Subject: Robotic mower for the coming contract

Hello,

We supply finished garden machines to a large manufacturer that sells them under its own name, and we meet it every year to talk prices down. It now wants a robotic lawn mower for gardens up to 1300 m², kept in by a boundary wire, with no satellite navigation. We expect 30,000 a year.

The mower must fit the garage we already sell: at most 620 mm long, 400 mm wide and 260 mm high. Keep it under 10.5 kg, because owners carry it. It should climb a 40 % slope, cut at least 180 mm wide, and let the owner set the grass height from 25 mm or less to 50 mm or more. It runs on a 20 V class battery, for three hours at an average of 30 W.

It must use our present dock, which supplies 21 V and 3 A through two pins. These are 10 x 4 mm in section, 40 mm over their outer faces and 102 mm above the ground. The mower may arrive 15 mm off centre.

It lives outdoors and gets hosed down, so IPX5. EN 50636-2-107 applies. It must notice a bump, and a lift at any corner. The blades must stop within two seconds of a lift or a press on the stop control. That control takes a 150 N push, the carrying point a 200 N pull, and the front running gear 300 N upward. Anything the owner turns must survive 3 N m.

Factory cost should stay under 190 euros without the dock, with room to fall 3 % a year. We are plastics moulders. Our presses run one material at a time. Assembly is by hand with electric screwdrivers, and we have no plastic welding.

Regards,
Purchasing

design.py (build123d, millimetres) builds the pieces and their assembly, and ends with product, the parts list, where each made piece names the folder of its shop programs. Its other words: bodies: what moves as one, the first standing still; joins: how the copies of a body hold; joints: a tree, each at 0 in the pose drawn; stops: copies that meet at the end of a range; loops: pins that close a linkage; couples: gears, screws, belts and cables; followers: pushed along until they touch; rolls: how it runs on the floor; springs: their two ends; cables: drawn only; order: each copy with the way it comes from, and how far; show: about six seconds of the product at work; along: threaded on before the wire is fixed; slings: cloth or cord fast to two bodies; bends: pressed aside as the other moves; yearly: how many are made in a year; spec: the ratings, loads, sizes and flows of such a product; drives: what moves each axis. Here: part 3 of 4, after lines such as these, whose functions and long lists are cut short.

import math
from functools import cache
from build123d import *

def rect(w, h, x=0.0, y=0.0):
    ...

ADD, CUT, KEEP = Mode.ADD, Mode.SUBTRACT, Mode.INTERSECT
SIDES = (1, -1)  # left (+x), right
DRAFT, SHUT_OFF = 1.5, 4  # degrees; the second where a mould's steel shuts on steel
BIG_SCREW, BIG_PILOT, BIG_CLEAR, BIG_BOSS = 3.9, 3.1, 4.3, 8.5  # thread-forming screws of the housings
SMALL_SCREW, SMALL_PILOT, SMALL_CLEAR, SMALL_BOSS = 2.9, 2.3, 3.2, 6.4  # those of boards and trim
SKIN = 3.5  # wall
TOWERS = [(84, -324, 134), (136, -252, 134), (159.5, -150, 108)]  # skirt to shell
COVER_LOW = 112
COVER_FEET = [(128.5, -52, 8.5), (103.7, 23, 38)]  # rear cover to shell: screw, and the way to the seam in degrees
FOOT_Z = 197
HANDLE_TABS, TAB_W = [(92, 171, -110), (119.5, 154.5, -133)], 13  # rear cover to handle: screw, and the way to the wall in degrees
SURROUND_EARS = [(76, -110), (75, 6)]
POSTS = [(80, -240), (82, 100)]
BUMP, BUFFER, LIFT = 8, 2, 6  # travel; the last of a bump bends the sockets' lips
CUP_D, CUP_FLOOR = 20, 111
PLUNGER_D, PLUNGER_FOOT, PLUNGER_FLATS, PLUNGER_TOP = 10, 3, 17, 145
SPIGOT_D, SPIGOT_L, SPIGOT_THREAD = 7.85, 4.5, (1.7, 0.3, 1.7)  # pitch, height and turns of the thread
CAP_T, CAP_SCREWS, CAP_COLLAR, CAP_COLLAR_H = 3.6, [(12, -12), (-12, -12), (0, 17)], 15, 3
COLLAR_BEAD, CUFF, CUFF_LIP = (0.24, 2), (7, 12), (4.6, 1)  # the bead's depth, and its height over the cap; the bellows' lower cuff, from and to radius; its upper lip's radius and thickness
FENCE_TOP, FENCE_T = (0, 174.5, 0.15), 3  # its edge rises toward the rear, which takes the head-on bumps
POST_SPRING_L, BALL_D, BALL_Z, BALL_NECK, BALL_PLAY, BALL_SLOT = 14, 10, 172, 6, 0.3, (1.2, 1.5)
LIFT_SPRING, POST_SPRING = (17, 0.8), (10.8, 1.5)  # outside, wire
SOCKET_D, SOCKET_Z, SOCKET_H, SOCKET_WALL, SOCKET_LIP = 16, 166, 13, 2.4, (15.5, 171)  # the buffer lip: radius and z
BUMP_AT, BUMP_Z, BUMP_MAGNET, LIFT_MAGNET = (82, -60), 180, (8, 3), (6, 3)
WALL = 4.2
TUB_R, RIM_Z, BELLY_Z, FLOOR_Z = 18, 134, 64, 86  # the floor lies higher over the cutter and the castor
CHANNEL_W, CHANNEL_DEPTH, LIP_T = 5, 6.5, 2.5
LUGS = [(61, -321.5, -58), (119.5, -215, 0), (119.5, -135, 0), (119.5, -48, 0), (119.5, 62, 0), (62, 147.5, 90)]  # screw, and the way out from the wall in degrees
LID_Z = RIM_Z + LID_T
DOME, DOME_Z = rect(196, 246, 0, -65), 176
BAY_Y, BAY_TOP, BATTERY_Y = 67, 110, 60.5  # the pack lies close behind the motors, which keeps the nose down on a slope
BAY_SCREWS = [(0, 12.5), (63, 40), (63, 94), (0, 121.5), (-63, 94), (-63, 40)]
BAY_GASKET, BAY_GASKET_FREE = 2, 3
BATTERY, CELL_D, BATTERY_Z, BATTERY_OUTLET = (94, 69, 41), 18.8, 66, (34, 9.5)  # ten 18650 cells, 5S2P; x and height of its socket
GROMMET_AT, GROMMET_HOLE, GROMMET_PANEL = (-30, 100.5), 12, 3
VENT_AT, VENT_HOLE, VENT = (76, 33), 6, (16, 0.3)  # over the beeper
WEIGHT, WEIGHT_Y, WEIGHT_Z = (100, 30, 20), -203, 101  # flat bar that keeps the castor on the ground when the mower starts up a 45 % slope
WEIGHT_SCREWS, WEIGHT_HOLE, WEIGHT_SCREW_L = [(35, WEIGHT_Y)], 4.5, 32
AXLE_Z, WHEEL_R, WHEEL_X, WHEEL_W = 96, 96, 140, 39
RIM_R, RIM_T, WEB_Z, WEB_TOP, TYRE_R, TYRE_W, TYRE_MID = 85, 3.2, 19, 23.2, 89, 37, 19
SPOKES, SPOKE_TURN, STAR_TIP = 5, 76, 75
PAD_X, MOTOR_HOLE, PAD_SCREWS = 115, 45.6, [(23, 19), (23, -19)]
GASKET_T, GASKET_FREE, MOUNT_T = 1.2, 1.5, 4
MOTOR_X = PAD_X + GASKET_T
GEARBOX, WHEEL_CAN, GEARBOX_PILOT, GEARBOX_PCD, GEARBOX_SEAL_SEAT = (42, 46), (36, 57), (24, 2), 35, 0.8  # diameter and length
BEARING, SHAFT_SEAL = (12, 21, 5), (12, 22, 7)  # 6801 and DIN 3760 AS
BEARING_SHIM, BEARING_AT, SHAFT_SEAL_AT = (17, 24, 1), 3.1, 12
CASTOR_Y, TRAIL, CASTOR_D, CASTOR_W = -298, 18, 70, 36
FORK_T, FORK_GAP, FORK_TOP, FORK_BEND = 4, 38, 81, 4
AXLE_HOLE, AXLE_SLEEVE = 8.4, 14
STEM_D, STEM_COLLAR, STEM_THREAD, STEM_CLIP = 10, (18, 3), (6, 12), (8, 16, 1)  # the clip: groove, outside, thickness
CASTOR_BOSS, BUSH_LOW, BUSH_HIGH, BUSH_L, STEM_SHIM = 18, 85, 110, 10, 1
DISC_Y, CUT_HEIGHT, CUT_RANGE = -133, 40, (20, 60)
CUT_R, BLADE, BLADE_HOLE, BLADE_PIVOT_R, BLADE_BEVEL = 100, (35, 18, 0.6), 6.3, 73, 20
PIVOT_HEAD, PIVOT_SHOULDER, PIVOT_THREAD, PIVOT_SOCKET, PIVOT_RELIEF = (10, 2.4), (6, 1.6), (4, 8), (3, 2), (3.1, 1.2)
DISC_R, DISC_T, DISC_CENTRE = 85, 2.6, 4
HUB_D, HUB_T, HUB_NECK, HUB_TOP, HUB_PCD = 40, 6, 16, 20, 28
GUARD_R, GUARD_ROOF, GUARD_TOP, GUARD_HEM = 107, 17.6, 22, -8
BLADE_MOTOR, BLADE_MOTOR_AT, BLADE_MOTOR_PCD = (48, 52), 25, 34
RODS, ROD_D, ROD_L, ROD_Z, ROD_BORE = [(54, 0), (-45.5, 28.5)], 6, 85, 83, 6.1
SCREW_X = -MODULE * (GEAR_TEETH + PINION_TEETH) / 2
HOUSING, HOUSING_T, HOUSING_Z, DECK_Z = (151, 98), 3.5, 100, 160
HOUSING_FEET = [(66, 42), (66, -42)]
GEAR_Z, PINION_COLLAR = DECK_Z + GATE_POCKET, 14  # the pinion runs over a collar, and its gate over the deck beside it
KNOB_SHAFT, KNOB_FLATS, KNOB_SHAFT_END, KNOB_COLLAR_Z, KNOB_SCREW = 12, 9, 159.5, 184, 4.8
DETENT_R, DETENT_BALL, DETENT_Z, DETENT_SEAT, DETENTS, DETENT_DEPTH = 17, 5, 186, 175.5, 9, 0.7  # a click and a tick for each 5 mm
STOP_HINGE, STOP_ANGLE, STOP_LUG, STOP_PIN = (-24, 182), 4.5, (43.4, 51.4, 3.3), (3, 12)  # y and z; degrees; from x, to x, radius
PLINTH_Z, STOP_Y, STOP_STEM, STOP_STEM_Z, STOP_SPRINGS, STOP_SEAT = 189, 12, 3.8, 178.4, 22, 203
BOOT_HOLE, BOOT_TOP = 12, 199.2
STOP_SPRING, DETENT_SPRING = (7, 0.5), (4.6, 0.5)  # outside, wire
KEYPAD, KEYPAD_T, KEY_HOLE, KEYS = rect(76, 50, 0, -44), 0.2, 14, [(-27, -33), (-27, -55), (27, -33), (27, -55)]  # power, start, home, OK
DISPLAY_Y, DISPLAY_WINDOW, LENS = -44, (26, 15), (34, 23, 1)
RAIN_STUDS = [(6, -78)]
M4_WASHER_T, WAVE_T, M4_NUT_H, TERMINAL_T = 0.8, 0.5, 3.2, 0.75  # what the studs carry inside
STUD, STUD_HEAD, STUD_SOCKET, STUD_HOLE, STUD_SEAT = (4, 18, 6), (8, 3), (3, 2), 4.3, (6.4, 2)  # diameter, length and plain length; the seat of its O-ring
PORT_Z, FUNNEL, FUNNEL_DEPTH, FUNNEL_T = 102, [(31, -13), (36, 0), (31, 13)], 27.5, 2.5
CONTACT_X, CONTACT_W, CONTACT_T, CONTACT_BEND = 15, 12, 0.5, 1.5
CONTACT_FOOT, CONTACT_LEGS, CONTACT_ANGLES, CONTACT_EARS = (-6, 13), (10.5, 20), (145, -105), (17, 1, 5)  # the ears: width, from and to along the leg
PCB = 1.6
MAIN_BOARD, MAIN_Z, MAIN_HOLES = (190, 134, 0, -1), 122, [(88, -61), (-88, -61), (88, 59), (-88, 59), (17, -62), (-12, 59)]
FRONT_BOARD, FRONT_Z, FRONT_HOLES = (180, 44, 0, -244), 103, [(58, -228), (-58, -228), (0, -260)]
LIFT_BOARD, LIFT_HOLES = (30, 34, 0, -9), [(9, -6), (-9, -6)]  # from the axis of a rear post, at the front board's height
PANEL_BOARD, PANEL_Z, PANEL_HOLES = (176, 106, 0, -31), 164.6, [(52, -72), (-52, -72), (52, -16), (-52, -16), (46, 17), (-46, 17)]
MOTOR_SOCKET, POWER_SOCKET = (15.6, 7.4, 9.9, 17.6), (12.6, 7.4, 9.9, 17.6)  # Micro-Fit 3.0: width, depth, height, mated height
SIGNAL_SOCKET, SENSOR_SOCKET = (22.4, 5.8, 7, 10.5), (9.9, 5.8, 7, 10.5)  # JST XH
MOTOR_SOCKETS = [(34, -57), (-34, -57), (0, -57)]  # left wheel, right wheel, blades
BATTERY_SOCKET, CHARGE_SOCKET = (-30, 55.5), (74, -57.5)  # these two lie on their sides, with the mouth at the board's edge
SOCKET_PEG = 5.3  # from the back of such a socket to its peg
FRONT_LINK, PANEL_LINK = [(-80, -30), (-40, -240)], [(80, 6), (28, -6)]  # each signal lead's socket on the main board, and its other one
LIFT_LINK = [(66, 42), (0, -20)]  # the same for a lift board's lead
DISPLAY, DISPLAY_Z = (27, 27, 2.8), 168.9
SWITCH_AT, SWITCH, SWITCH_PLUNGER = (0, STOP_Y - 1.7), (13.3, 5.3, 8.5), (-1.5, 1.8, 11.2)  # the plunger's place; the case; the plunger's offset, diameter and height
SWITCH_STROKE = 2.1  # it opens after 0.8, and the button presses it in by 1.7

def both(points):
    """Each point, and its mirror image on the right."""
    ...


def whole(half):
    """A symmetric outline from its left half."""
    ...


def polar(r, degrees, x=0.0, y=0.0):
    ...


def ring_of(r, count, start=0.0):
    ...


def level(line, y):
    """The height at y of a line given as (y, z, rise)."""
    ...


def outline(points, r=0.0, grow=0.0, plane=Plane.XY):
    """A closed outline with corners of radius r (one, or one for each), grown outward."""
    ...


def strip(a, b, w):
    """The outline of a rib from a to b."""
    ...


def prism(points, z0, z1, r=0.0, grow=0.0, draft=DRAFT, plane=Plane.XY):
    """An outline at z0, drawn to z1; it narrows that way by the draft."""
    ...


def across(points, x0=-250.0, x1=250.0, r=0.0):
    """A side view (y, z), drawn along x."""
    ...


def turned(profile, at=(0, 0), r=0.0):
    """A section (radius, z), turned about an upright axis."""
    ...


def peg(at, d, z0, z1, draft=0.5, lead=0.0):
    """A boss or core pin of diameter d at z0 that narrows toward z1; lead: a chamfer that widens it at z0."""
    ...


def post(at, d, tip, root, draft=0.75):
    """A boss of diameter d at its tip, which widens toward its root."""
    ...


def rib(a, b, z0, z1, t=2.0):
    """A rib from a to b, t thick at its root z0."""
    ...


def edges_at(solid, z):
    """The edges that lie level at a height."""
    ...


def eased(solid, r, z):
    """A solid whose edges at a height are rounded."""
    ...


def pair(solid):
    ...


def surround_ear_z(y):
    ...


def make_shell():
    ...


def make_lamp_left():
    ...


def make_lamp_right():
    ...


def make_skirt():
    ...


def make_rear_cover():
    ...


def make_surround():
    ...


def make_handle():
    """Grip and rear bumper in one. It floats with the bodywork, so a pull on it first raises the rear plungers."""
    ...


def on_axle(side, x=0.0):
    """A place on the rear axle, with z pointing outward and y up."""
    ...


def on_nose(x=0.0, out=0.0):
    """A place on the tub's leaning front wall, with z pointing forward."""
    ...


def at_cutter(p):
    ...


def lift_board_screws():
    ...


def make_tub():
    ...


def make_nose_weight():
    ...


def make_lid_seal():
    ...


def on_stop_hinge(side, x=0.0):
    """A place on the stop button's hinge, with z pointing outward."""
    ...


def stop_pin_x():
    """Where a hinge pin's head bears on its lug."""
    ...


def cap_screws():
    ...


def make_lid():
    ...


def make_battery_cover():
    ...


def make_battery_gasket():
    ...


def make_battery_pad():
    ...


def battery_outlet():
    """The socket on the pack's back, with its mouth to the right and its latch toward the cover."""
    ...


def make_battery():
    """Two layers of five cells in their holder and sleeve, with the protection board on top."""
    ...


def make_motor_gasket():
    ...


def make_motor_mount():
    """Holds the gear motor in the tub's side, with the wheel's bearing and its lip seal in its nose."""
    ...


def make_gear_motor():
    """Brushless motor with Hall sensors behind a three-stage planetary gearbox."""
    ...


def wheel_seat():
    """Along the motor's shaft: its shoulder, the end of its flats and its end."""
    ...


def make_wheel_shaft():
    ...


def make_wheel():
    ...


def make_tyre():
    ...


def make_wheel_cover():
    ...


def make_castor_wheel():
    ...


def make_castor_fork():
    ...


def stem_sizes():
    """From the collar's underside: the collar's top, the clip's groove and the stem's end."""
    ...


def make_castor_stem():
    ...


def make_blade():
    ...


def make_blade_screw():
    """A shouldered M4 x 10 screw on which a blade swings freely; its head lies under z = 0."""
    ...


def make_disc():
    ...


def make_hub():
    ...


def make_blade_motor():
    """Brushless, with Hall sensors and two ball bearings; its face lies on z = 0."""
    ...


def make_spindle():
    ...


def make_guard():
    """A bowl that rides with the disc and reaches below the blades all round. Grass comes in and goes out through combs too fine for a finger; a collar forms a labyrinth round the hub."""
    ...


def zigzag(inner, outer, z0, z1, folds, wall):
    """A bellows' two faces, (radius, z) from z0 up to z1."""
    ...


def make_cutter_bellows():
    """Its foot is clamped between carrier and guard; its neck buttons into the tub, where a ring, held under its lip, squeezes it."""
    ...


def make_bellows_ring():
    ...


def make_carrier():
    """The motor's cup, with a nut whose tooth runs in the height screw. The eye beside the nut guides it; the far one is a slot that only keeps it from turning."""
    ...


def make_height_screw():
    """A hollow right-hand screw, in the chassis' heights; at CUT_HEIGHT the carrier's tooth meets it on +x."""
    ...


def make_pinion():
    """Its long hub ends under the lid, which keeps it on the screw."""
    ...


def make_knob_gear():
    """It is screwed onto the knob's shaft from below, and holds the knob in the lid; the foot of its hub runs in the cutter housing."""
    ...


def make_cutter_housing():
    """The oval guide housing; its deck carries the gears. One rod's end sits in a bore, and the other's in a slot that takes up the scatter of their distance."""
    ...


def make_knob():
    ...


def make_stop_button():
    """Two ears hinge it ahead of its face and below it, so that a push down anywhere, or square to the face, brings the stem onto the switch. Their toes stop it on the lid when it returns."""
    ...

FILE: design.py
def make_stop_boot():
    """Buttons into the plinth and grips the button's stem."""
    r, neck, low, high = BOOT_HOLE / 2, STOP_STEM / 2 - 0.1, PLINTH_Z - 2.7, PLINTH_Z
    fold, shoulder = high + 4.4, BOOT_TOP - 2.4
    section = [(r - 1.6, low - 1.9), (r - 0.4, low - 1.9), (r + 1, low - 0.3), (r + 1, low), (r + 0.35, low), (r + 0.35, high), (r + 1.8, high), (r + 1.8, high + 1.2), (r - 0.4, high + 1.2),
               (r + 1.7, fold), (neck + 1.5, shoulder + 0.2), (neck + 1.5, BOOT_TOP), (neck, BOOT_TOP), (neck, shoulder), (r + 0.3, fold), (r - 1.6, high + 1.2)]
    with BuildPart() as boot:
        add(turned(section, r=[0.6 * (z == fold) for _, z in section]))
    return boot.part


def make_keypad():
    with BuildPart() as foil:
        with BuildSketch():
            add(Face(outline(KEYPAD, 6)))
            add(Face(outline(rect(*DISPLAY_WINDOW, 0, DISPLAY_Y), 2)), mode=CUT)
        extrude(amount=KEYPAD_T)
    return foil.part


def make_display_lens():
    with BuildPart() as lens:
        with BuildSketch():
            RectangleRounded(*LENS[:2], 3)
        extrude(amount=LENS[2])
    return lens.part


def make_contact_stud():
    """An M4 screw whose plain shank an O-ring seals on: it brings the charging current, or the rain signal, into the chassis.."""
    (d, long, _), (head, high) = STUD, STUD_HEAD
    with BuildPart() as stud:
        add(turned([(0, -long), (d / 2 - 0.4, -long), (d / 2, 0.4 - long), (d / 2, 0), (head / 2, 0), (head / 2, high - 1), (head / 2 - 1, high), (0, high)]))
        with BuildSketch(Plane.XY.offset(high)):
            RegularPolygon(STUD_SOCKET[0] / 2, 6, major_radius=False)
        extrude(amount=-STUD_SOCKET[1], mode=CUT)
    return stud.part


# ---- Charging port ----
def contact_leg():
    """The plane of a contact's leg: on its inner face where the bend ends, with y up the leg and z into the metal."""
    angle = CONTACT_ANGLES[0]
    (x, z), (u, w), (a, b) = polar(CONTACT_BEND, angle - 90, CONTACT_FOOT[1], CONTACT_BEND + CONTACT_T), polar(1, angle), polar(1, angle - 90)
    return Plane((x, 0, z), x_dir=Vector(u, 0, w).cross(Vector(a, 0, b)), z_dir=(a, 0, b))


def make_charge_funnel():
    """A six-sided funnel that leads the dock's two pins onto the contacts; its back lies on z = 0."""
    leg, flank = contact_leg(), CONTACT_W / 2 + 1.2
    low, high = (leg.from_local_coords((0, s)) + Vector(CONTACT_X, 0, FUNNEL_T) for s in (-6, CONTACT_EARS[2] - 1))
    with BuildPart() as funnel:
        add(eased(prism(whole(FUNNEL), 0, FUNNEL_DEPTH, 2, FUNNEL_T, -8), 1.5 * FUNNEL_T, 0))
        add(eased(prism(whole(FUNNEL), FUNNEL_T, FUNNEL_DEPTH + 1, 2, 0.35, -8), FUNNEL_T / 2, FUNNEL_T), mode=CUT)
        add(rib((0, -14), (0, 14), FUNNEL_T - 1, 16, 2.4))
        fillet(edges_at(funnel.part, FUNNEL_T).filter_by_position(Axis.X, -2, 2), FUNNEL_T / 4)
        for v in (-flank, flank):  # ribs that keep a contact straight, and that its ears press on
            add(pair(Solid.make_loft([outline(strip((start, v), (end.X, v), t), plane=Plane.XY.offset(end.Z)) for start, end, t in ((6, low, 1.9), (19, high, 1.6))], ruled=True)))
        add([peg(p, STUD_HOLE, -1, FUNNEL_T + 1, 0) for p in both([(CONTACT_X, 0)])], mode=CUT)
    return funnel.part


def make_charge_contact():
    """A leaf whose flare takes the dock's pins, 40 over their outer faces, from 15 off centre. Its ears rest on the funnel's ribs until a pin lifts them, and the funnel's wall backs its tip."""
    wide, start, end = CONTACT_EARS
    with BuildPart() as contact:
        at, heading = Vector(CONTACT_FOOT[0], 0, CONTACT_T / 2), 0.0
        way = lambda a: Vector(math.cos(math.radians(a)), 0, math.sin(math.radians(a)))
        edges = []
        for run, angle in zip((CONTACT_FOOT[1] - CONTACT_FOOT[0], *CONTACT_LEGS), (*CONTACT_ANGLES, 0)):
            edges.append(Edge.make_line(at, at := at + way(heading) * run))
            if angle:
                r, side = CONTACT_BEND + CONTACT_T / 2, math.copysign(90, angle)
                centre = at + way(heading + side) * r
                edges.append(Edge.make_three_point_arc(at, centre + way(heading + angle / 2 - side) * r, at := centre + way(heading + angle - side) * r))
                heading += angle
        add(Solid.sweep(Face(outline(rect(CONTACT_W, CONTACT_T, 0, CONTACT_T / 2), plane=Plane.YZ.offset(CONTACT_FOOT[0]))), Wire(edges)))
        add(prism(rect(wide, end - start, 0, (start + end) / 2), 0, CONTACT_T, 0.4, draft=0, plane=contact_leg()))
        Cylinder(STUD_HOLE / 2, 3, mode=CUT)
    return contact.part


# ---- Floating mounts; all but the springs in the chassis' heights ----
def spigot_thread(low, start):
    """A thread that rises from low, at an angle. It is shallow enough to start in the groove between the post spring's closed end coils."""
    r, (pitch, high, turns) = SPIGOT_D / 2, SPIGOT_THREAD
    section = Face(outline([(r - high, -0.7), (r + high, -0.12), (r + high, 0.12), (r - high, 0.7)], plane=Plane.XZ))
    return Solid.sweep(section, Wire([Edge.make_helix(pitch, turns * pitch, r)]), is_frenet=True).moved(Location((0, 0, low), (0, 0, start)))


def make_plunger():
    r, foot, spigot, (magnet, deep) = PLUNGER_D / 2, CUP_FLOOR + PLUNGER_FOOT, SPIGOT_D / 2, LIFT_MAGNET
    top = PLUNGER_TOP + SPIGOT_L
    with BuildPart() as plunger:
        add(turned([(magnet / 2 + 0.3, CUP_FLOOR), (CUP_D / 2 - 0.5, CUP_FLOOR), (CUP_D / 2 - 0.5, foot), (r, foot), (r, PLUNGER_TOP), (spigot, PLUNGER_TOP), (spigot, top - 0.3), (spigot - 0.3, top),
                    (0, top), (0, top - 2), (2.1, top - 2), (2.5, CUP_FLOOR + deep + 0.1), (magnet / 2 + 0.04, CUP_FLOOR + deep + 0.1), (magnet / 2 + 0.04, CUP_FLOOR + 0.3)]))
        add(spigot_thread(PLUNGER_TOP + POST_SPRING[1] / 2, 0))
        add(prism(rect(CUP_D, PLUNGER_FLATS), CUP_FLOOR, top, draft=0), mode=KEEP)  # flats that hold it while spring and ball head are screwed on
    return plunger.part


def make_post_cap():
    """Guides the plunger, stops it at full lift and seals the cup. Its closed fence meets the socket's lip in a bump from any side; two channels drain it."""
    low, top, bore, fence = CUP_FLOOR + PLUNGER_FOOT + LIFT, LID_Z + CAP_T, PLUNGER_D / 2, SOCKET_LIP[0] + BUMP - BUFFER
    collar, high, r, (bead, neck) = top + CAP_COLLAR_H, level(FENCE_TOP, 30), CAP_COLLAR / 2, COLLAR_BEAD
    with BuildPart() as cap:
        add(turned([(0, LID_Z), (fence + FENCE_T + 0.5, LID_Z), (fence + FENCE_T, high), (fence + 0.1, high), (fence - 0.3, top), (0, top)]))
        add(across([(-40, level(FENCE_TOP, -40)), (40, level(FENCE_TOP, 40)), (40, 200), (-40, 200)]), mode=CUT)
        add(post((0, 0), 14.4, low, LID_Z + 1))
        add(turned([(0, top - 1), (r + 0.3, top - 1), (r + 0.3, top), (r, top + 0.6), (r, top + neck), (r + bead, top + neck + bead), (r + bead, collar - 0.45), (r - 0.1, collar), (0, collar)]))  # the bellows' collar
        add(turned([(bore + 0.7, low), (bore + 0.38, low + 0.5), (bore + 0.14, collar), (0, collar), (0, low)]), mode=CUT)
        add(turned([(10.8, LID_Z), (13, LID_Z), (13, LID_Z + 1.2), (10.8, LID_Z + 1.2)]), mode=CUT)
        add([peg(p, SMALL_CLEAR, LID_Z - 1, top + 1, 0) for p in CAP_SCREWS] + pair(peg((fence - 3, 0), 3.4, LID_Z, top + 1, 0)), mode=CUT)
        add(pair(prism(rect(12, 4, fence + 1), LID_Z - 1, LID_Z + 1.4, 1.9)), mode=CUT)
    return cap.part


def make_ball_head():
    """A straight driver in its slot screws it into the post spring."""
    seat, spigot, r, neck, (slot, deep) = PLUNGER_TOP + POST_SPRING_L, SPIGOT_D / 2, BALL_D / 2, BALL_NECK / 2, BALL_SLOT
    pitch, _, turns = SPIGOT_THREAD
    with BuildPart() as head:
        add(turned([(0, seat - SPIGOT_L), (spigot - 0.3, seat - SPIGOT_L), (spigot, seat - SPIGOT_L + 0.3), (spigot, seat), (CAP_COLLAR / 2, seat), (CAP_COLLAR / 2, seat + 2),
                    (neck + 1, seat + 2), (neck, seat + 3), (neck, BALL_Z), (0, BALL_Z)]))
        add(spigot_thread(seat - POST_SPRING[1] / 2 - turns * pitch, -360 * turns))
        with Locations((0, 0, BALL_Z)):
            Sphere(r)
        add(turned([(0, seat - SPIGOT_L), (2, seat - SPIGOT_L), (1.9, seat + 1), (1.5, seat + 2.5), (1.35, BALL_Z + 1.5), (0, BALL_Z + 1.5)]), mode=CUT)
        add(prism(rect(slot, BALL_D), BALL_Z + r - deep, BALL_Z + r + 1, draft=0), mode=CUT)
    return head.part


def make_post_socket():
    """It slips into its boss and is bonded there, so that nothing squeezes the greased ball; its throat lets go of the ball at a firm tug. The flared lip is the bump's buffer."""
    r, top, mouth, (lip, lip_z), throat = SOCKET_D / 2 - 0.05, SOCKET_Z + SOCKET_H, SOCKET_Z + 2, SOCKET_LIP, BALL_D / 2 - 0.35
    with BuildPart() as socket:
        add(turned([(6.3, SOCKET_Z), (lip - BUFFER - 0.5, SOCKET_Z), (lip - 0.05, lip_z - 1), (lip, lip_z), (lip - 1.9, lip_z), (lip - BUFFER - 1.6, mouth), (r, mouth), (r - 0.12, top - 0.6), (r - 0.7, top),
                    (r - 1.9, top), (r - 2.1, top - 2.5), (r - 2.9, top - 2.5), (r - 4.8, top), (0, top), (0, BALL_Z), (throat, BALL_Z - 1), (throat, BALL_Z - 3)]))
        with Locations((0, 0, BALL_Z - BALL_PLAY / 2)):
            Sphere((BALL_D + BALL_PLAY) / 2, mode=CUT)
    return socket.part


def make_post_bellows():
    """A lift stretches it: its thick lower cuff grips under the bead of the cap's collar, and its upper lip hooks over the ball head's flange."""
    low, high, r = LID_Z + CAP_T, PLUNGER_TOP + POST_SPRING_L + 2, CAP_COLLAR / 2 - 0.35
    (grip, cuff), (lip, thick), neck = CUFF, CUFF_LIP, low + COLLAR_BEAD[1]
    inside, outside = zigzag(r, r + 3.3, low + CAP_COLLAR_H + 0.4, high - 2.4, 4, 0.8)
    with BuildPart() as bellows:
        add(turned([(grip + 0.4, low), (cuff, low), (cuff, neck + 0.8), *outside, (r + 2.4, high - 1.8), (r + 2.4, high - 0.8), (r, high + thick), (lip, high + thick), (lip, high), (r, high), *inside[::-1],
                    (r + 0.2, neck + 0.8), (r + 0.2, neck + 0.1), (grip, neck - 0.1), (grip, low + 0.6)]))
    return bellows.part


def make_spring(outside, wire, fitted):
    with BuildPart() as spring:
        add(turned(rect(wire, fitted, (outside - wire) / 2, fitted / 2)))
    return spring.part


def make_lift_spring():
    return make_spring(*LIFT_SPRING, LID_Z - CUP_FLOOR - PLUNGER_FOOT)


def make_post_spring():
    return make_spring(*POST_SPRING, POST_SPRING_L)


def make_stop_spring():
    return make_spring(*STOP_SPRING, STOP_SEAT - PLINTH_Z)


def make_detent_spring():
    return make_spring(*DETENT_SPRING, detent_spring_length())


def detent_spring_length():
    """From its seat up to where the ball lies in its bore."""
    bore = DETENT_SPRING[0] / 2 - DETENT_SPRING[1]
    return DETENT_Z - math.sqrt((DETENT_BALL / 2) ** 2 - bore ** 2) - DETENT_SEAT


# ---- Boards, bare ----
def bare_board(size, holes, others=(), d=3.0):
    with BuildPart() as board:
        add(prism(rect(*size), 0, PCB, 4, draft=0))
        add([peg(p, SMALL_CLEAR, -1, PCB + 1, 0) for p in holes] + [peg(p, d, -1, PCB + 1, 0) for p in others], mode=CUT)
    return board.part


def make_main_board():
    return bare_board(MAIN_BOARD, MAIN_HOLES, [(x, y + way * SOCKET_PEG) for (x, y), way in ((BATTERY_SOCKET, 1), (CHARGE_SOCKET, -1))])


def make_front_board():
    return bare_board(FRONT_BOARD, FRONT_HOLES)


def make_lift_board():
    return bare_board(LIFT_BOARD, LIFT_HOLES)


def make_panel_board():
    return bare_board(PANEL_BOARD, PANEL_HOLES, both(RAIN_STUDS), STUD_HOLE)


# ---- Bought parts ----
def make_socket(size):
    """A keyed header with a catch for its plug's latch."""
    wide, deep, high, _ = size
    with BuildPart() as socket:
        add(prism(rect(wide, deep), 0, high, draft=0))
        add(across([(deep / 2, high - 3), (deep / 2 + 0.6, high - 3), (deep / 2, high - 1)], -1.5, 1.5))
        add(prism(plug_outline(size), 2, high, draft=0), mode=CUT)
    return socket.part


def plug_outline(size):
    x, y = size[0] / 2 - 1.4, size[1] / 2 - 0.8
    return whole([(x - 1, -y), (x, 1 - y), (x, y)])


def make_plug(size):
    _, deep, high, mated = size
    wall = deep / 2
    with BuildPart() as plug:
        add(prism(plug_outline(size), 2, mated, draft=0))
        add(across([(wall - 1, mated), (wall + 1.5, mated), (wall + 1.5, high - 4.6), (wall + 0.7, high - 4.6), (wall + 0.1, high - 3.05), (wall + 0.7, high - 3.05),
                    (wall + 0.7, mated - 1.2), (wall - 1, mated - 1.2)], -2, 2))
    return plug.part


def make_display():
    """A 0.96 inch OLED on its carrier, with a four-pin header under its front edge."""
    wide, long, thick = DISPLAY
    with BuildPart() as display:
        add([prism(rect(wide, long), 0, 1.2, 1, draft=0), prism(rect(wide - 0.4, 19), 1.2, thick, draft=0)])
        add(prism(rect(10.2, 2.5, 0, 1.5 - long / 2), PANEL_Z + PCB - DISPLAY_Z, 0, draft=0))
    return display.part

def make_switch_case():
    offset, d, _ = SWITCH_PLUNGER
    with BuildPart() as case:
        add(prism(rect(*SWITCH[:2], -offset), 0, SWITCH[2], draft=0))
        add(peg((0, 0), d + 0.1, SWITCH[2] - SWITCH_STROKE - 1.6, SWITCH[2], 0), mode=CUT)
    return case.part


def make_switch_plunger():
    _, d, top = SWITCH_PLUNGER
    long = top - SWITCH[2] + 1.5
    with BuildPart() as plunger:
        add(turned(rect(d / 2, long, d / 4, top - long / 2), r=(0, 0, 0.3, 0)))
    return plunger.part


def make_round(profile, r=0.0):
    with BuildPart() as part:
        add(turned(profile, r=r))
    return part.part


def make_ring(bore, outside, thick):
    return make_round(rect((outside - bore) / 2, thick, (outside + bore) / 4, thick / 2))


def make_screw(d, long, head, high, crown, tip):
    """Its head bears on z = 0; crown: the head's diameter on top; tip: the length of its point."""
    point = d / 10 if tip > 1 else d / 2 - tip
    return make_round([(0, -long), (point, -long), (d / 2, tip - long), (d / 2, 0), (head / 2, 0), (head / 2, high * 0.45), (crown / 2, high), (0, high)])


def make_nut(d, flats, high, collar=0.0):
    with BuildPart() as nut:
        with BuildSketch():
            RegularPolygon(flats / 2, 6, major_radius=False)
        extrude(amount=high)
        if collar:
            add(peg((0, 0), flats * 0.93, high, high + collar, 15))
        Cylinder(d / 2, 4 * high, mode=CUT)
    return nut.part


def make_e_clip():
    """DIN 6799, size 8."""
    groove, outside, thick = STEM_CLIP
    with BuildPart() as clip:
        add(turned(rect((outside - groove) / 2, thick, (outside + groove) / 4, thick / 2)))
        add(prism(whole([(3.3, 0), (3.3, 3.5), (5, 9)]), -1, 2, draft=0).rotate(Axis.Z, -90), mode=CUT)
    return clip.part


def make_grooved_pin():
    """ISO 8746: three pairs of ridges bite into its hole. Its head bears on z = 0."""
    d, long = STOP_PIN
    with BuildPart() as pin:
        add(turned([(0, -long), (d / 2 - 0.35, -long), (d / 2, 0.9 - long), (d / 2, 0), (2.6, 0), (2, 1.1), (0.9, 1.8), (0, 1.8)]))
        add([peg(p, 0.42, 0, 0.9 - long, 0) for turn in (-17, 17) for p in ring_of(d / 2 - 0.11, 3, turn - 90)])
    return pin.part


def make_o_ring(bore, cord):
    with BuildPart() as ring:
        Torus((bore + cord) / 2, cord / 2)
    return ring.part


def make_ball():
    with BuildPart() as ball:
        Sphere(DETENT_BALL / 2)
    return ball.part


def make_slug(d, high):
    return make_round(rect(d / 2, high, d / 4, high / 2))


def make_rod():
    r = ROD_D / 2
    return make_round([(0, 0), (r - 0.6, 0), (r, 0.6), (r, ROD_L - 0.6), (r - 0.6, ROD_L), (0, ROD_L)])


def make_bush():
    """Flanged plain bush 10 x 12 x 10; its flange bears on z = 0."""
    r, end = STEM_D / 2, 1 - BUSH_L
    return make_round([(r, end), (r + 0.5, end), (r + 1, end + 0.8), (r + 1, 0), (9, 0), (9, 1), (r, 1)])


def make_shaft_seal():
    """DIN 3760 AS; its air side lies on z = 0."""
    r, out, wide = SHAFT_SEAL[0] / 2, SHAFT_SEAL[1] / 2, SHAFT_SEAL[2]
    return make_round([(r, 0.3), (r + 1.5, 0), (out - 0.35, 0), (out, 0.7), (out, wide - 0.7), (out - 0.35, wide), (out - 1.3, wide), (out - 1.4, 2), (r + 2.1, 2), (r + 2.5, wide - 1),
                       (r + 1.6, wide - 0.3), (r, wide - 2), (r + 1.4, 1.6), (r, 0.7)])


def make_grommet():
    """It grips the battery's lead, and is pushed into its hole from the bay."""
    r, panel = GROMMET_HOLE / 2, GROMMET_PANEL
    return make_round([(r - 3, -2), (r + 2, -2), (r + 2, 0), (r + 0.45, 0), (r + 0.45, panel), (r + 1, panel), (r - 0.6, panel + 3), (r - 3, panel + 3)], (0, 0.8, 0, 0, 0, 0, 0, 0))


def make_ring_terminal():
    with BuildPart() as terminal:
        add([peg((0, 0), 8, 0, TERMINAL_T, 0), prism(rect(8, 2.8, 4), 0, TERMINAL_T, draft=0)])
        with Locations(Location((12, 0, 1.65), (0, 90, 0))):
            Cylinder(2.15, 10)
        Cylinder(2.15, 3, mode=CUT)
    return terminal.part


# ---- Places ----
def up(p, z, turn=0.0):
    return Location((p[0], p[1], z), (0, 0, turn))


def down(p, z, turn=0.0):
    return up(p, z, turn) * Location((0, 0, 0), (180, 0, 0))


def under(at, depth):
    return at * down(CENTRE, -depth)


def lying(p, way):
    """A socket on its side on the main board, with its mouth toward y * way and its latch on top."""
    return Location(Plane((*p, MAIN_Z + PCB + POWER_SOCKET[1] / 2), x_dir=(-way, 0, 0), z_dir=(0, way, 0)))


CENTRE = (0, 0)
CUTTER, HEIGHT_SCREW, DETENT, CASTOR = at_cutter(CENTRE), at_cutter((SCREW_X, 0)), at_cutter((0, -DETENT_R)), (0, CASTOR_Y)
AT_BLADES = up(CUTTER, CUT_HEIGHT)
AT_PIVOTS = [AT_BLADES * up(polar(BLADE_PIVOT_R, turn), 0, turn) for turn in (0, 120, 240)]
AT_MOTORS = [on_axle(side, MOTOR_X) for side in SIDES]
AT_HUBS = [on_axle(side, WHEEL_X) * up(CENTRE, 0, SPOKE_TURN) for side in SIDES]
AT_CASTOR_AXLE = Location((0, CASTOR_Y + TRAIL, CASTOR_D / 2), (0, 90, 0))
AT_CONTACTS = [on_nose(side * CONTACT_X) * up(CENTRE, 0, 90 - 90 * side) for side in SIDES]
AT_RAIN_STUDS = [up(p, DOME_Z) for p in both(RAIN_STUDS)]
AT_WAVE_WASHERS = [under(at, WALL + M4_WASHER_T) for at in AT_CONTACTS] + [under(at, DOME_Z - PANEL_Z) for at in AT_RAIN_STUDS]
AT_TERMINALS = [at * up(CENTRE, WAVE_T + M4_NUT_H) for at in AT_WAVE_WASHERS[:2]]
AT_LOCK_NUTS = [at * up(CENTRE, TERMINAL_T) for at in AT_TERMINALS] + [at * up(CENTRE, WAVE_T) for at in AT_WAVE_WASHERS[2:]]
AT_BATTERY = up((0, BATTERY_Y), BATTERY_Z)
AT_MOTOR_SOCKETS = [up(p, MAIN_Z + PCB) for p in MOTOR_SOCKETS]
AT_POWER_SOCKETS = [lying(BATTERY_SOCKET, 1), lying(CHARGE_SOCKET, -1)]
AT_POWER_PLUGS = [*AT_POWER_SOCKETS, AT_BATTERY * battery_outlet()]
AT_SIGNAL_SOCKETS = [up(FRONT_LINK[0], MAIN_Z + PCB, 90), up(FRONT_LINK[1], FRONT_Z + PCB), up(PANEL_LINK[0], MAIN_Z + PCB, 90), down(PANEL_LINK[1], PANEL_Z)]
AT_LIFT_BOARDS = [up(p, FRONT_Z) for p in both(POSTS[1:])]
AT_SENSOR_SOCKETS = [up(p, MAIN_Z + PCB) for p in both(LIFT_LINK[:1])] + [at * up(LIFT_LINK[1], PCB) for at in AT_LIFT_BOARDS]
FORK_HALF = FORK_GAP / 2 + FORK_T

if __name__ == "__main__":
    big_screw, small_screw = make_screw(BIG_SCREW, 13, 7.4, 3.2, 4.9, 3.1), make_screw(SMALL_SCREW, 9.5, 5.5, 2.4, 3.6, 2.3)
    short_screw, m3_screw = make_screw(SMALL_SCREW, 8, 5.5, 2.4, 3.6, 2.3), make_screw(3, 10, 5.6, 2.4, 3.2, 0.4)
    weight_screw = make_screw(BIG_SCREW, WEIGHT_SCREW_L, 7.4, 3.2, 4.9, 3.1)
    m4_short, m4_long, stud, stop_pin = make_screw(4, 8, 7.6, 2.2, 3.1, 0.5), make_screw(4, 12, 7.6, 2.2, 3.1, 0.5), make_contact_stud(), make_grooved_pin()
    m4_washer, wave_washer, m4_nut, m4_lock_nut = make_ring(4.3, 9, M4_WASHER_T), make_ring(4.3, 9, WAVE_T), make_nut(4, 7, M4_NUT_H), make_nut(4, 7, M4_NUT_H, 1.8)
    m8_washer, m8_nut, bearing_shim, gearbox_seal = make_ring(8.4, 16, 1.6), make_nut(8, 13, 6.8, 2.4), make_ring(*BEARING_SHIM), make_o_ring(3, 1)
    gasket, mount, gear_motor, shaft, shaft_seal = make_motor_gasket(), make_motor_mount(), make_gear_motor(), make_wheel_shaft(), make_shaft_seal()
    outer_ring, inner_ring = make_ring(15.4, *BEARING[1:]), make_ring(BEARING[0], 14.9, BEARING[2])
    wheel, tyre, wheel_cover, rod = make_wheel(), make_tyre(), make_wheel_cover(), make_rod()
    blade, blade_screw, insert, contact, terminal = make_blade(), make_blade_screw(), make_round(rect(0.5, 6, 2.25, -3)), make_charge_contact(), make_ring_terminal()
    plunger, post_cap, ball_head, post_socket, post_bellows = make_plunger(), make_post_cap(), make_ball_head(), make_post_socket(), make_post_bellows()
    lift_spring, post_spring, stop_spring, cap_seal = make_lift_spring(), make_post_spring(), make_stop_spring(), make_o_ring(22, 1.5)
    lift_magnet, bump_magnet, contact_seal, lift_board = make_slug(*LIFT_MAGNET), make_slug(*BUMP_MAGNET), make_o_ring(4, 1.5), make_lift_board()
    motor_socket, power_socket, signal_socket, sensor_socket = map(make_socket, (MOTOR_SOCKET, POWER_SOCKET, SIGNAL_SOCKET, SENSOR_SOCKET))
    motor_plug, power_plug, signal_plug, sensor_plug = map(make_plug, (MOTOR_SOCKET, POWER_SOCKET, SIGNAL_SOCKET, SENSOR_SOCKET))
    assembly = Compound(children=[
        Location() * make_tub(),  # Tub-1
        up(CENTRE, RIM_Z - CHANNEL_DEPTH) * make_lid_seal(),  # Lid seal-1
        Location() * make_lid(),  # Lid-1
        *[up(p, LID_Z) * big_screw for p in both(LUGS)],  # Lid screw
        up((0, WEIGHT_Y), WEIGHT_Z) * make_nose_weight(),  # Nose weight-1
        *[up(p, WEIGHT_Z + WEIGHT[2]) * weight_screw for p in both(WEIGHT_SCREWS)],  # Weight screw
        AT_BATTERY * make_battery(),  # Battery-1
        AT_BATTERY * up(CENTRE, BATTERY[2]) * make_battery_pad(),  # Battery pad-1
        up(GROMMET_AT, BAY_TOP) * make_grommet(),  # Grommet-1
        up(CENTRE, BELLY_Z - BAY_GASKET_FREE) * make_battery_gasket(),  # Battery gasket-1
        Location() * make_battery_cover(),  # Battery cover-1
        *[down(p, BELLY_Z - BAY_GASKET - 3) * big_screw for p in BAY_SCREWS],  # Battery screw
        *[on_axle(side, PAD_X) * gasket for side in SIDES],  # Motor gasket
        *[at * mount for at in AT_MOTORS],  # Motor mount
        *[at * up(p, MOUNT_T) * big_screw for at in AT_MOTORS for p in both(PAD_SCREWS)],  # Mount screw
        *[at * gear_motor for at in AT_MOTORS],  # Gear motor
        *[at * up(p, MOUNT_T) * m3_screw for at in AT_MOTORS for p in ring_of(GEARBOX_PCD / 2, 4, 45)],  # Gearbox screw
        *[at * up(p, GEARBOX_SEAL_SEAT / 2) * gearbox_seal for at in AT_MOTORS for p in ring_of(GEARBOX_PCD / 2, 4, 45)],  # Gearbox seal
        *[at * up(CENTRE, GEARBOX_PILOT[1]) * bearing_shim for at in AT_MOTORS],  # Bearing shim
        *[at * up(CENTRE, 0, SPOKE_TURN) * shaft for at in AT_MOTORS],  # Wheel shaft
        *[at * up(CENTRE, BEARING_AT) * outer_ring for at in AT_MOTORS],  # Bearing outer ring
        *[at * up(CENTRE, BEARING_AT) * inner_ring for at in AT_MOTORS],  # Bearing inner ring
        *[at * down(CENTRE, SHAFT_SEAL_AT + SHAFT_SEAL[2]) * shaft_seal for at in AT_MOTORS],  # Shaft seal
        *[at * wheel for at in AT_HUBS],  # Wheel
        *[at * tyre for at in AT_HUBS],  # Tyre
        *[at * up(CENTRE, WEB_TOP) * m8_washer for at in AT_HUBS],  # Wheel washer
        *[at * up(CENTRE, WEB_TOP + 1.6) * m8_nut for at in AT_HUBS],  # Wheel nut
        *[at * wheel_cover for at in AT_HUBS],  # Wheel cover
        down(CASTOR, BUSH_LOW) * make_bush(),  # Lower bush-1
        down(CASTOR, BUSH_HIGH - 2.8) * make_ring(STEM_D, STEM_D + 2, BUSH_L),  # Upper bush-1
        up(CASTOR, BUSH_HIGH - 1.4) * make_o_ring(STEM_D, 2),  # Castor seal-1
        up(CASTOR, BUSH_HIGH) * make_ring(STEM_D + 0.1, 16, STEM_SHIM),  # Castor shim-1
        up(CASTOR, FORK_TOP) * make_castor_stem(),  # Castor stem-1
        up(CASTOR, FORK_TOP + stem_sizes()[1]) * make_e_clip(),  # Castor clip-1
        up(CASTOR, 0) * make_castor_fork(),  # Castor fork-1
        down(CASTOR, FORK_TOP - FORK_T) * make_nut(6, 10, 5.2, 1.8),  # Stem nut-1
        AT_CASTOR_AXLE * make_castor_wheel(),  # Castor wheel-1
        AT_CASTOR_AXLE * up(CENTRE, -FORK_GAP / 2) * make_ring(AXLE_HOLE, AXLE_SLEEVE, FORK_GAP),  # Axle sleeve-1
        *[AT_CASTOR_AXLE * at * m8_washer for at in (up(CENTRE, FORK_HALF), down(CENTRE, -FORK_HALF))],  # Axle washer
        AT_CASTOR_AXLE * up(CENTRE, FORK_HALF + 1.6) * make_screw(8, 60, 13, 8, 11.6, 0.6),  # Axle bolt-1
        under(AT_CASTOR_AXLE, FORK_HALF + 1.6) * m8_nut,  # Axle nut-1
        *[up(at_cutter(p), ROD_Z) * rod for p in RODS],  # Guide rod
        AT_BLADES * make_carrier(),  # Carrier-1
        AT_BLADES * up(CENTRE, BLADE_MOTOR_AT - 0.6) * make_o_ring(41, 1.5),  # Motor seal-1
        AT_BLADES * up(CENTRE, BLADE_MOTOR_AT) * make_blade_motor(),  # Blade motor-1
        *[AT_BLADES * down(p, GUARD_TOP) * m4_short for p in ring_of(BLADE_MOTOR_PCD / 2, 3, 90)],  # Motor screw
        up(CUTTER, 0) * make_cutter_bellows(),  # Cutter bellows-1
        up(CUTTER, 0) * make_bellows_ring(),  # Bellows ring-1
        AT_BLADES * make_guard(),  # Guard-1
        *[AT_BLADES * down(p, GUARD_ROOF) * m4_long for p in ring_of(BLADE_MOTOR_PCD / 2, 3, 30)],  # Guard screw
        AT_BLADES * make_spindle(),  # Spindle-1
        AT_BLADES * make_hub(),  # Hub-1
        AT_BLADES * down(CENTRE, DISC_CENTRE) * make_ring(4.3, 12, 1.6),  # Hub washer-1
        AT_BLADES * down(CENTRE, DISC_CENTRE - 1.6) * m4_long,  # Hub screw-1
        AT_BLADES * make_disc(),  # Disc-1
        *[AT_BLADES * down(p, DISC_CENTRE) * m4_short for p in ring_of(HUB_PCD / 2, 3, 60)],  # Disc screw
        *[at * down(CENTRE, PIVOT_SHOULDER[1]) * insert for at in AT_PIVOTS],  # Disc insert
        *[at * blade for at in AT_PIVOTS],  # Blade
        *[at * blade_screw for at in AT_PIVOTS],  # Blade screw
        up(HEIGHT_SCREW, 0) * make_height_screw(),  # Height screw-1
        up(CUTTER, 0) * make_cutter_housing(),  # Cutter housing-1
        *[up(at_cutter(p), HOUSING_Z + 3) * big_screw for p in both(HOUSING_FEET)],  # Housing screw
        up(HEIGHT_SCREW, GEAR_Z) * make_pinion(),  # Pinion-1
        up(CUTTER, GEAR_Z) * make_knob_gear(),  # Knob gear-1
        down(CUTTER, DECK_Z - HOUSING_T) * make_screw(KNOB_SCREW, 13, 9.1, 4, 6.1, 3.8),  # Knob screw-1
        up(CUTTER, KNOB_COLLAR_Z - 1.4) * make_o_ring(KNOB_SHAFT, 2),  # Knob seal-1
        up(DETENT, DETENT_SEAT) * make_detent_spring(),  # Detent spring-1
        up(DETENT, DETENT_Z) * make_ball(),  # Detent ball-1
        up(CUTTER, 0) * make_knob(),  # Knob-1
        up((0, STOP_Y), 0) * make_stop_boot(),  # Stop boot-1
        Location() * make_stop_button(),  # Stop button-1
        *[up(p, PLINTH_Z) * stop_spring for p in both([(STOP_SPRINGS, STOP_Y)])],  # Stop spring
        *[on_stop_hinge(side, stop_pin_x()) * stop_pin for side in SIDES],  # Stop pin
        up(CENTRE, DOME_Z) * make_keypad(),  # Keypad-1
        up((0, DISPLAY_Y), DOME_Z - LENS[2]) * make_display_lens(),  # Display lens-1
        up(VENT_AT, DOME_Z) * make_slug(*VENT),  # Vent membrane-1
        *[at * up(CENTRE, -STUD_SEAT[1] / 2) * contact_seal for at in AT_CONTACTS + AT_RAIN_STUDS],  # Contact seal
        on_nose() * make_charge_funnel(),  # Charge funnel-1
        *[at * up(CENTRE, FUNNEL_T) * contact for at in AT_CONTACTS],  # Charge contact
        *[at * stud for at in [at * up(CENTRE, FUNNEL_T + CONTACT_T) for at in AT_CONTACTS] + AT_RAIN_STUDS],  # Contact stud
        *[under(at, WALL) * m4_washer for at in AT_CONTACTS],  # Contact washer
        *[at * wave_washer for at in AT_WAVE_WASHERS],  # Wave washer
        *[at * up(CENTRE, WAVE_T) * m4_nut for at in AT_WAVE_WASHERS[:2]],  # Contact nut
        *[at * terminal for at in AT_TERMINALS],  # Ring terminal
        *[at * m4_lock_nut for at in AT_LOCK_NUTS],  # Lock nut
        up(CENTRE, MAIN_Z) * make_main_board(),  # Main board-1
        *[up(p, MAIN_Z + PCB) * small_screw for p in MAIN_HOLES],  # Main board screw
        up(CENTRE, FRONT_Z) * make_front_board(),  # Front board-1
        *[up(p, FRONT_Z + PCB) * small_screw for p in FRONT_HOLES],  # Front board screw
        *[at * lift_board for at in AT_LIFT_BOARDS],  # Lift board
        *[up(p, FRONT_Z + PCB) * small_screw for p in lift_board_screws()],  # Lift board screw
        up(CENTRE, PANEL_Z) * make_panel_board(),  # Panel board-1
        *[down(p, PANEL_Z) * short_screw for p in PANEL_HOLES],  # Panel screw
        up((0, DISPLAY_Y), DISPLAY_Z) * make_display(),  # Display-1
        up(SWITCH_AT, PANEL_Z + PCB) * make_switch_case(),  # Stop switch-1
        up(SWITCH_AT, PANEL_Z + PCB) * make_switch_plunger(),  # Switch plunger-1
        *[at * motor_socket for at in AT_MOTOR_SOCKETS],  # Motor socket
        *[at * motor_plug for at in AT_MOTOR_SOCKETS],  # Motor plug
        *[at * power_socket for at in AT_POWER_SOCKETS],  # Power socket
        *[at * power_plug for at in AT_POWER_PLUGS],  # Power plug
        *[at * signal_socket for at in AT_SIGNAL_SOCKETS],  # Signal socket
        *[at * signal_plug for at in AT_SIGNAL_SOCKETS],  # Signal plug
        *[at * sensor_socket for at in AT_SENSOR_SOCKETS],  # Sensor socket
        *[at * sensor_plug for at in AT_SENSOR_SOCKETS],  # Sensor plug
        *[up(p, 0) * plunger for p in both(POSTS)],  # Plunger
        *[up(p, CUP_FLOOR + 0.1) * lift_magnet for p in both(POSTS)],  # Lift magnet
        *[up(p, CUP_FLOOR + PLUNGER_FOOT) * lift_spring for p in both(POSTS)],  # Lift spring
        *[up(p, LID_Z + 0.6) * cap_seal for p in both(POSTS)],  # Cap seal
        *[up(p, 0) * post_cap for p in both(POSTS)],  # Post cap
        *[up(p, LID_Z + CAP_T) * small_screw for p in cap_screws()],  # Cap screw
        *[up(p, PLUNGER_TOP) * post_spring for p in both(POSTS)],  # Post spring
        *[up(p, 0) * post_bellows for p in both(POSTS)],  # Post bellows
        *[up(p, 0) * ball_head for p in both(POSTS)],  # Ball head
        *[up(p, 0) * post_socket for p in both(POSTS)],  # Post socket
        Location() * make_shell(),  # Shell-1
        Location() * make_lamp_left(),  # Left lamp insert-1
        Location() * make_lamp_right(),  # Right lamp insert-1
        *[up(p, BUMP_Z) * bump_magnet for p in both([BUMP_AT])],  # Bump magnet
        Location() * make_surround(),  # Surround-1
        *[down(p, surround_ear_z(p[1]) - 2.8) * small_screw for p in both(SURROUND_EARS)],  # Surround screw
        Location() * make_rear_cover(),  # Rear cover-1
        *[down(p, FOOT_Z - SKIN) * big_screw for p in both(COVER_FEET)],  # Cover screw
        Location() * make_handle(),  # Handle-1
        *[up(p, COVER_LOW + SKIN) * big_screw for p in both(HANDLE_TABS)],  # Handle screw
        Location() * make_skirt(),  # Skirt-1
        *[down(p, p[2] - SKIN) * big_screw for p in both(TOWERS)],  # Skirt screw
    ])


# ---- The product ----
def made(name, material, finish, **more):
    return {name: {"folder": name.lower().replace(" ", "_"), "material": material, "finish": finish, **more}}


def bought(names, what, **more):
    return {name: {"bought": what, **more} for name in names.split(", ")}


def tapped(d, pitch, points, start, end):
    return [{"male": False, "d": d, "pitch": pitch, "from": [*p, start], "to": [*p, end]} for p in points]


def copies(name, *numbers):
    """Copies by number, or all of so many."""
    return [f"{name}-{k}" for k in (numbers if len(numbers) > 1 else range(1, numbers[0] + 1))]


def put(what, way, travel=30, **more):
    return {"put": [what] if isinstance(what, str) else what, "from": list(way), "travel": travel, **more}


def group(name, first, *steps):
    return {"group": name, "steps": [{"put": [first] if isinstance(first, str) else first}, *steps]}


def route(d, finish, *points):
    """A cable through (body, point, direction); the body is the chassis where none is named."""
    return {"d": d, "finish": finish, "through": [[*(p[:-2] or ["chassis"]), list(p[-2]), list(p[-1])] for p in points]}


def plug_end(at, size, across_x=0.0, across_y=0.0):
    """Where a lead enters its plug, and the way in."""
    mouth = at * Location((across_x, across_y, size[3]))
    return tuple(round(v, 1) for v in mouth.position), tuple(round(-v) for v in mouth.z_axis.direction)


UP, DOWN, AHEAD, BACK, LEFT, RIGHT = (0, 0, 1), (0, 0, -1), (0, -1, 0), (0, 1, 0), (1, 0, 0), (-1, 0, 0)
NOSE = (0, -math.cos(math.radians(DRAFT)), -math.sin(math.radians(DRAFT)))
INTO_NOSE = tuple(-v for v in NOSE)
GREY, DARK, BLACK, GREEN, WHITE = "#9fabb6 plastic", "#55585f plastic", "#1e1f21 plastic", "#9acd32 plastic", "white plastic"
GEAR_MOTOR = "brushless planetary gear motor 42 mm, 18 V 20 W, 99:1, 45 rpm, 3 N m, with Hall sensors"
DISC_MOTOR = "brushless motor 48 mm, 18 V 50 W, 3200 rpm, with Hall sensors"
BALL_BEARING, MICROSWITCH = "BEARING 6801", "sealed snap-action changeover switch for boards, long-stroke pin plunger, 2 A 30 V"
STAINLESS, BUSH = {"material": "stainless steel", "finish": "stainless steel"}, {"material": "filled pa6 with solid lubricant", "finish": "dark grey plastic"}
WHEELS = ((1, "left wheel", LEFT), (2, "right wheel", RIGHT))
POST_NUMBERS, POST_BEND_Z = (1, 2, 3, 4), PLUNGER_TOP + POST_SPRING_L / 2
BUMP_ANGLE = round(math.degrees(math.asin(BUMP / (BALL_Z - POST_BEND_Z))), 1)

PIECES = {
    **made("Shell", "ASA", GREY), **made("Skirt", "ASA", "#4a4d52 plastic"), **made("Rear cover", "ASA", DARK), **made("Surround", "ASA", "#60646c plastic"),
    **made("Left lamp insert", "ASA", "#8b8e97 plastic"), **made("Right lamp insert", "ASA", "#8b8e97 plastic"),
    **made("Tub", "PP-GF30", BLACK), **made("Lid", "PC-ABS", BLACK), **made("Handle", "PP-GF30", BLACK), **made("Battery cover", "PP-GF30", BLACK),
    **made("Lid seal", "foam", "grey foam"), **made("Battery gasket", "foam", "grey foam"), **made("Battery pad", "foam", "black foam"),  # closed-cell; the two seals are silicone sponge
    **made("Nose weight", "mild steel S235", "zinc steel"),
    **made("Motor gasket", "rubber NBR", "black rubber"), **made("Motor mount", "PA6-GF30", BLACK),
    **made("Wheel", "PP-GF30", GREEN), **made("Tyre", "TPE", "#2a2b2d rubber"), **made("Wheel cover", "ASA", BLACK),
    **made("Castor wheel", "PA6", BLACK), **made("Castor fork", "mild steel S235", "black paint"),
    **made("Castor stem", "cold-heading steel C10C", "zinc steel", threads=[{"male": True, "d": 6, "pitch": 1, "from": [0, 0, -STEM_THREAD[1]], "to": [0, 0, -1]}]),
    **made("Carrier", "PA6-GF30", BLACK), **made("Cutter bellows", "rubber EPDM", "black rubber"), **made("Bellows ring", "PA6-GF30", BLACK), **made("Guard", "PP-GF30", BLACK),
    **made("Hub", "aluminium 6061-T6", "aluminium"), **made("Disc", "PP-GF30", BLACK), **made("Blade", "stainless steel 420", "stainless steel"),
    **made("Blade screw", "bolt steel 23MnB4", "zinc steel",
           threads=[{"male": True, "d": 4, "pitch": 0.7, "from": [0, 0, PIVOT_SHOULDER[1] + PIVOT_RELIEF[1]], "to": [0, 0, PIVOT_SHOULDER[1] + PIVOT_THREAD[1]]}]),
    **made("Height screw", "acetal (POM)", WHITE), **made("Pinion", "acetal (POM)", BLACK), **made("Knob gear", "acetal (POM)", BLACK),
    **made("Cutter housing", "PP-GF30", BLACK), **made("Knob", "ASA", GREEN), **made("Stop button", "ASA", "#d8283c plastic"), **made("Stop boot", "rubber EPDM", "black rubber"),
    **made("Keypad", "PET", DARK, flexible=True), **made("Display lens", "PC", "clear"),
    **made("Contact stud", "brass C260", "nickel", threads=[{"male": True, "d": STUD[0], "pitch": 0.7, "from": [0, 0, -STUD[1]], "to": [0, 0, -STUD[2]]}]),
    **made("Charge funnel", "ASA", BLACK), **made("Charge contact", "phosphor bronze", "nickel", flexible=True),
    **made("Plunger", "PA6", BLACK), **made("Post cap", "acetal (POM)", BLACK), **made("Ball head", "acetal (POM)", BLACK),
    **made("Post socket", "TPU", "black rubber"), **made("Post bellows", "rubber EPDM", "black rubber"),
    **made("Lift spring", "stainless steel 304", "stainless steel"), **made("Post spring", "stainless steel 304", "stainless steel"),
    **made("Stop spring", "stainless steel 304", "stainless steel"), **made("Detent spring", "stainless steel 304", "stainless steel"),
    **made("Main board", "FR4", "green plastic"), **made("Front board", "FR4", "green plastic"), **made("Panel board", "FR4", "green plastic"),
    **made("Lift board", "FR4", "green plastic"),
    **bought("Gear motor", GEAR_MOTOR, material="steel", finish="zinc steel", grams=610, threads=tapped(3, 0.5, ring_of(GEARBOX_PCD / 2, 4, 45), 0, -7)),
    **bought("Wheel shaft", GEAR_MOTOR, material="steel", finish="steel", grams=55,
             threads=[{"male": True, "d": 8, "pitch": 1.25, "from": [0, 0, wheel_seat()[1]], "to": [0, 0, wheel_seat()[2]]}]),
    **bought("Blade motor", DISC_MOTOR, material="steel", finish="zinc steel", grams=500, threads=tapped(4, 0.7, ring_of(BLADE_MOTOR_PCD / 2, 6, 30), 0, 8)),
    **bought("Spindle", DISC_MOTOR, material="steel", finish="steel", grams=11, threads=tapped(4, 0.7, [CENTRE], DISC_CENTRE + 0.6, DISC_CENTRE + 14)),
    **bought("Battery", "lithium-ion battery pack 20 V 6.0 Ah, 5S2P of 3.0 Ah 18650 cells, with socket, protection board and thermistor", material="lithium-ion cells", finish="blue plastic", grams=540),
    **bought("Display", "OLED display module 0.96 inch, 3.3 V, I2C", material="glass", finish=BLACK, grams=4),
    **bought("Stop switch", MICROSWITCH, material="pbt", finish=BLACK, grams=0.5), **bought("Switch plunger", MICROSWITCH, material="pbt", finish="red plastic", grams=0.01),
    **bought("Motor socket", "Micro-Fit 3.0 header, 2 x 4, upright, 8.5 A", material="lcp", finish=WHITE, grams=1.6),
    **bought("Motor plug", "Micro-Fit 3.0 plug, 2 x 4, 8.5 A", material="pa6", finish=WHITE, grams=1.8),
    **bought("Power socket", "Micro-Fit 3.0 header, 2 x 3, angled, 8.5 A", material="lcp", finish=BLACK, grams=1.4),
    **bought("Power plug", "Micro-Fit 3.0 plug, 2 x 3, 8.5 A", material="pa6", finish=BLACK, grams=1.4),
    **bought("Signal socket", "JST XH header, 8 poles", material="pa6", finish=WHITE, grams=0.8), **bought("Signal plug", "JST XH plug, 8 poles", material="pa6", finish=WHITE, grams=0.8),
    **bought("Sensor socket", "JST XH header, 3 poles", material="pa6", finish=WHITE, grams=0.35), **bought("Sensor plug", "JST XH plug, 3 poles", material="pa6", finish=WHITE, grams=0.35),
    **bought("Ring terminal", "insulated cable lug for a 4 mm stud, 1 mm2", material="copper, tinned", finish="tin", grams=0.64),
    **bought("Shaft seal", "rotary shaft seal 12 x 22 x 7, type AS, nbr", material="rubber", finish="black rubber", grams=4.1),
    **bought("Stop pin", "grooved pin 3 x 12, round head, ISO 8746", **STAINLESS, grams=0.9),
    **bought("Lower bush", "flanged plain bush 10 x 12 x 10, flange 18, plastic", **BUSH, grams=0.7), **bought("Upper bush", "plain bush 10 x 12 x 10, plastic", **BUSH, grams=0.5),
    **bought("Castor shim", "shim ring DIN 988, 10 x 16 x 1", **STAINLESS, grams=0.95), **bought("Bearing shim", "shim ring DIN 988, 17 x 24 x 1", material="steel", finish="steel", grams=1.8),
    **bought("Grommet", "push-in sealing bung for a 6 mm bundle and a 12 mm hole, EPDM", material="rubber", finish="black rubber", grams=1),
    **bought("Axle sleeve", "spacer sleeve 14 x 8.4 x 38, stainless steel", **STAINLESS, grams=29),
    **bought("Hub washer", "heavy washer DIN 7349 M4", **STAINLESS, grams=1.2),
    **bought("Vent membrane", "self-adhesive acoustic vent 16 mm, IP67, its membrane on a PET ring", material="pet", finish=WHITE, grams=0.05),
    **bought("Lid screw, Handle screw, Battery screw, Mount screw, Housing screw, Cover screw, Skirt screw", "TAPPING 3.9x13"), **bought("Knob screw", "TAPPING 4.8x13"),
    **bought("Main board screw, Front board screw, Lift board screw, Cap screw, Surround screw", "TAPPING 2.9x9.5"), **bought("Panel screw", "TAPPING 2.9x8"),
    **bought("Weight screw", f"TAPPING 3.9x{WEIGHT_SCREW_L}"),
    # The machine screws of the motors and the cutter carry a thread-locking patch
    **bought("Motor screw, Disc screw", "ISO7380 M4x8", **STAINLESS), **bought("Guard screw, Hub screw", "ISO7380 M4x12", **STAINLESS), **bought("Gearbox screw", "ISO7045 M3x10", **STAINLESS),
    **bought("Contact washer", "ISO7089 M4"), **bought("Wave washer", "DIN137 M4"), **bought("Contact nut", "ISO4032 M4"), **bought("Lock nut", "ISO10511 M4"),
    **bought("Wheel washer, Axle washer", "ISO7089 M8", **STAINLESS), **bought("Wheel nut, Axle nut", "ISO7040 M8", **STAINLESS), **bought("Stem nut", "ISO7040 M6", **STAINLESS),
    **bought("Axle bolt", "ISO4762 M8x60", **STAINLESS), **bought("Castor clip", "DIN6799 8"), **bought("Guide rod", "ISO2338 6x85"), **bought("Disc insert", "INSERT M4x6"),
    **bought("Bearing outer ring, Bearing inner ring", BALL_BEARING), **bought("Detent ball", "BALL 5", **STAINLESS), **bought("Knob seal", "ORING 12x2"), **bought("Contact seal", "ORING 4x1.5"),

    **bought("Cap seal", "ORING 22x1.5"), **bought("Castor seal", "ORING 10x2"), **bought("Motor seal", "ORING 41x1.5"), **bought("Gearbox seal", "ORING 3x1"),
    **bought("Lift magnet", "MAGNET 6x3"), **bought("Bump magnet", "MAGNET 8x3")}

BODIES = {
    "chassis": ["Tub-1"],
    **{name: [f"{piece}-{k}" for piece in ("Wheel shaft", "Bearing inner ring", "Wheel", "Tyre", "Wheel washer", "Wheel nut", "Wheel cover")] for k, name, _ in WHEELS},
    "castor": ["Castor stem-1", "Castor clip-1", "Castor fork-1", "Stem nut-1", "Axle sleeve-1", "Axle bolt-1", "Axle nut-1", *copies("Axle washer", 2)],
    "castor wheel": ["Castor wheel-1"],
    # Only the bellows' foot rides with the carrier; its neck stays in the tub
    "carrier": ["Carrier-1", "Blade motor-1", "Guard-1", "Cutter bellows-1", "Motor seal-1", *copies("Motor screw", 3), *copies("Guard screw", 3)],
    "disc": ["Spindle-1", "Hub-1", "Hub washer-1", "Hub screw-1", "Disc-1", *copies("Disc screw", 3), *copies("Disc insert", 3), *copies("Blade screw", 3)],
    **{f"blade {k}": [f"Blade-{k}"] for k in (1, 2, 3)},
    "knob": ["Knob-1", "Knob gear-1", "Knob screw-1"],
    "height screw": ["Height screw-1", "Pinion-1"],
    "detent": ["Detent ball-1"],
    "stop button": ["Stop button-1"],
    "switch plunger": ["Switch plunger-1"],
    "plungers": [*copies("Plunger", 4), *copies("Lift magnet", 4), *copies("Post spring", 4)],
    **{f"post {k}": [f"Ball head-{k}"] for k in POST_NUMBERS},
    "bodywork": ["Shell-1", "Skirt-1", "Rear cover-1", "Surround-1", "Left lamp insert-1", "Right lamp insert-1", *copies("Bump magnet", 2), *copies("Post socket", 4),
                 *copies("Surround screw", 4), *copies("Cover screw", 4), *copies("Skirt screw", 6), "Handle-1", *copies("Handle screw", 4)]}
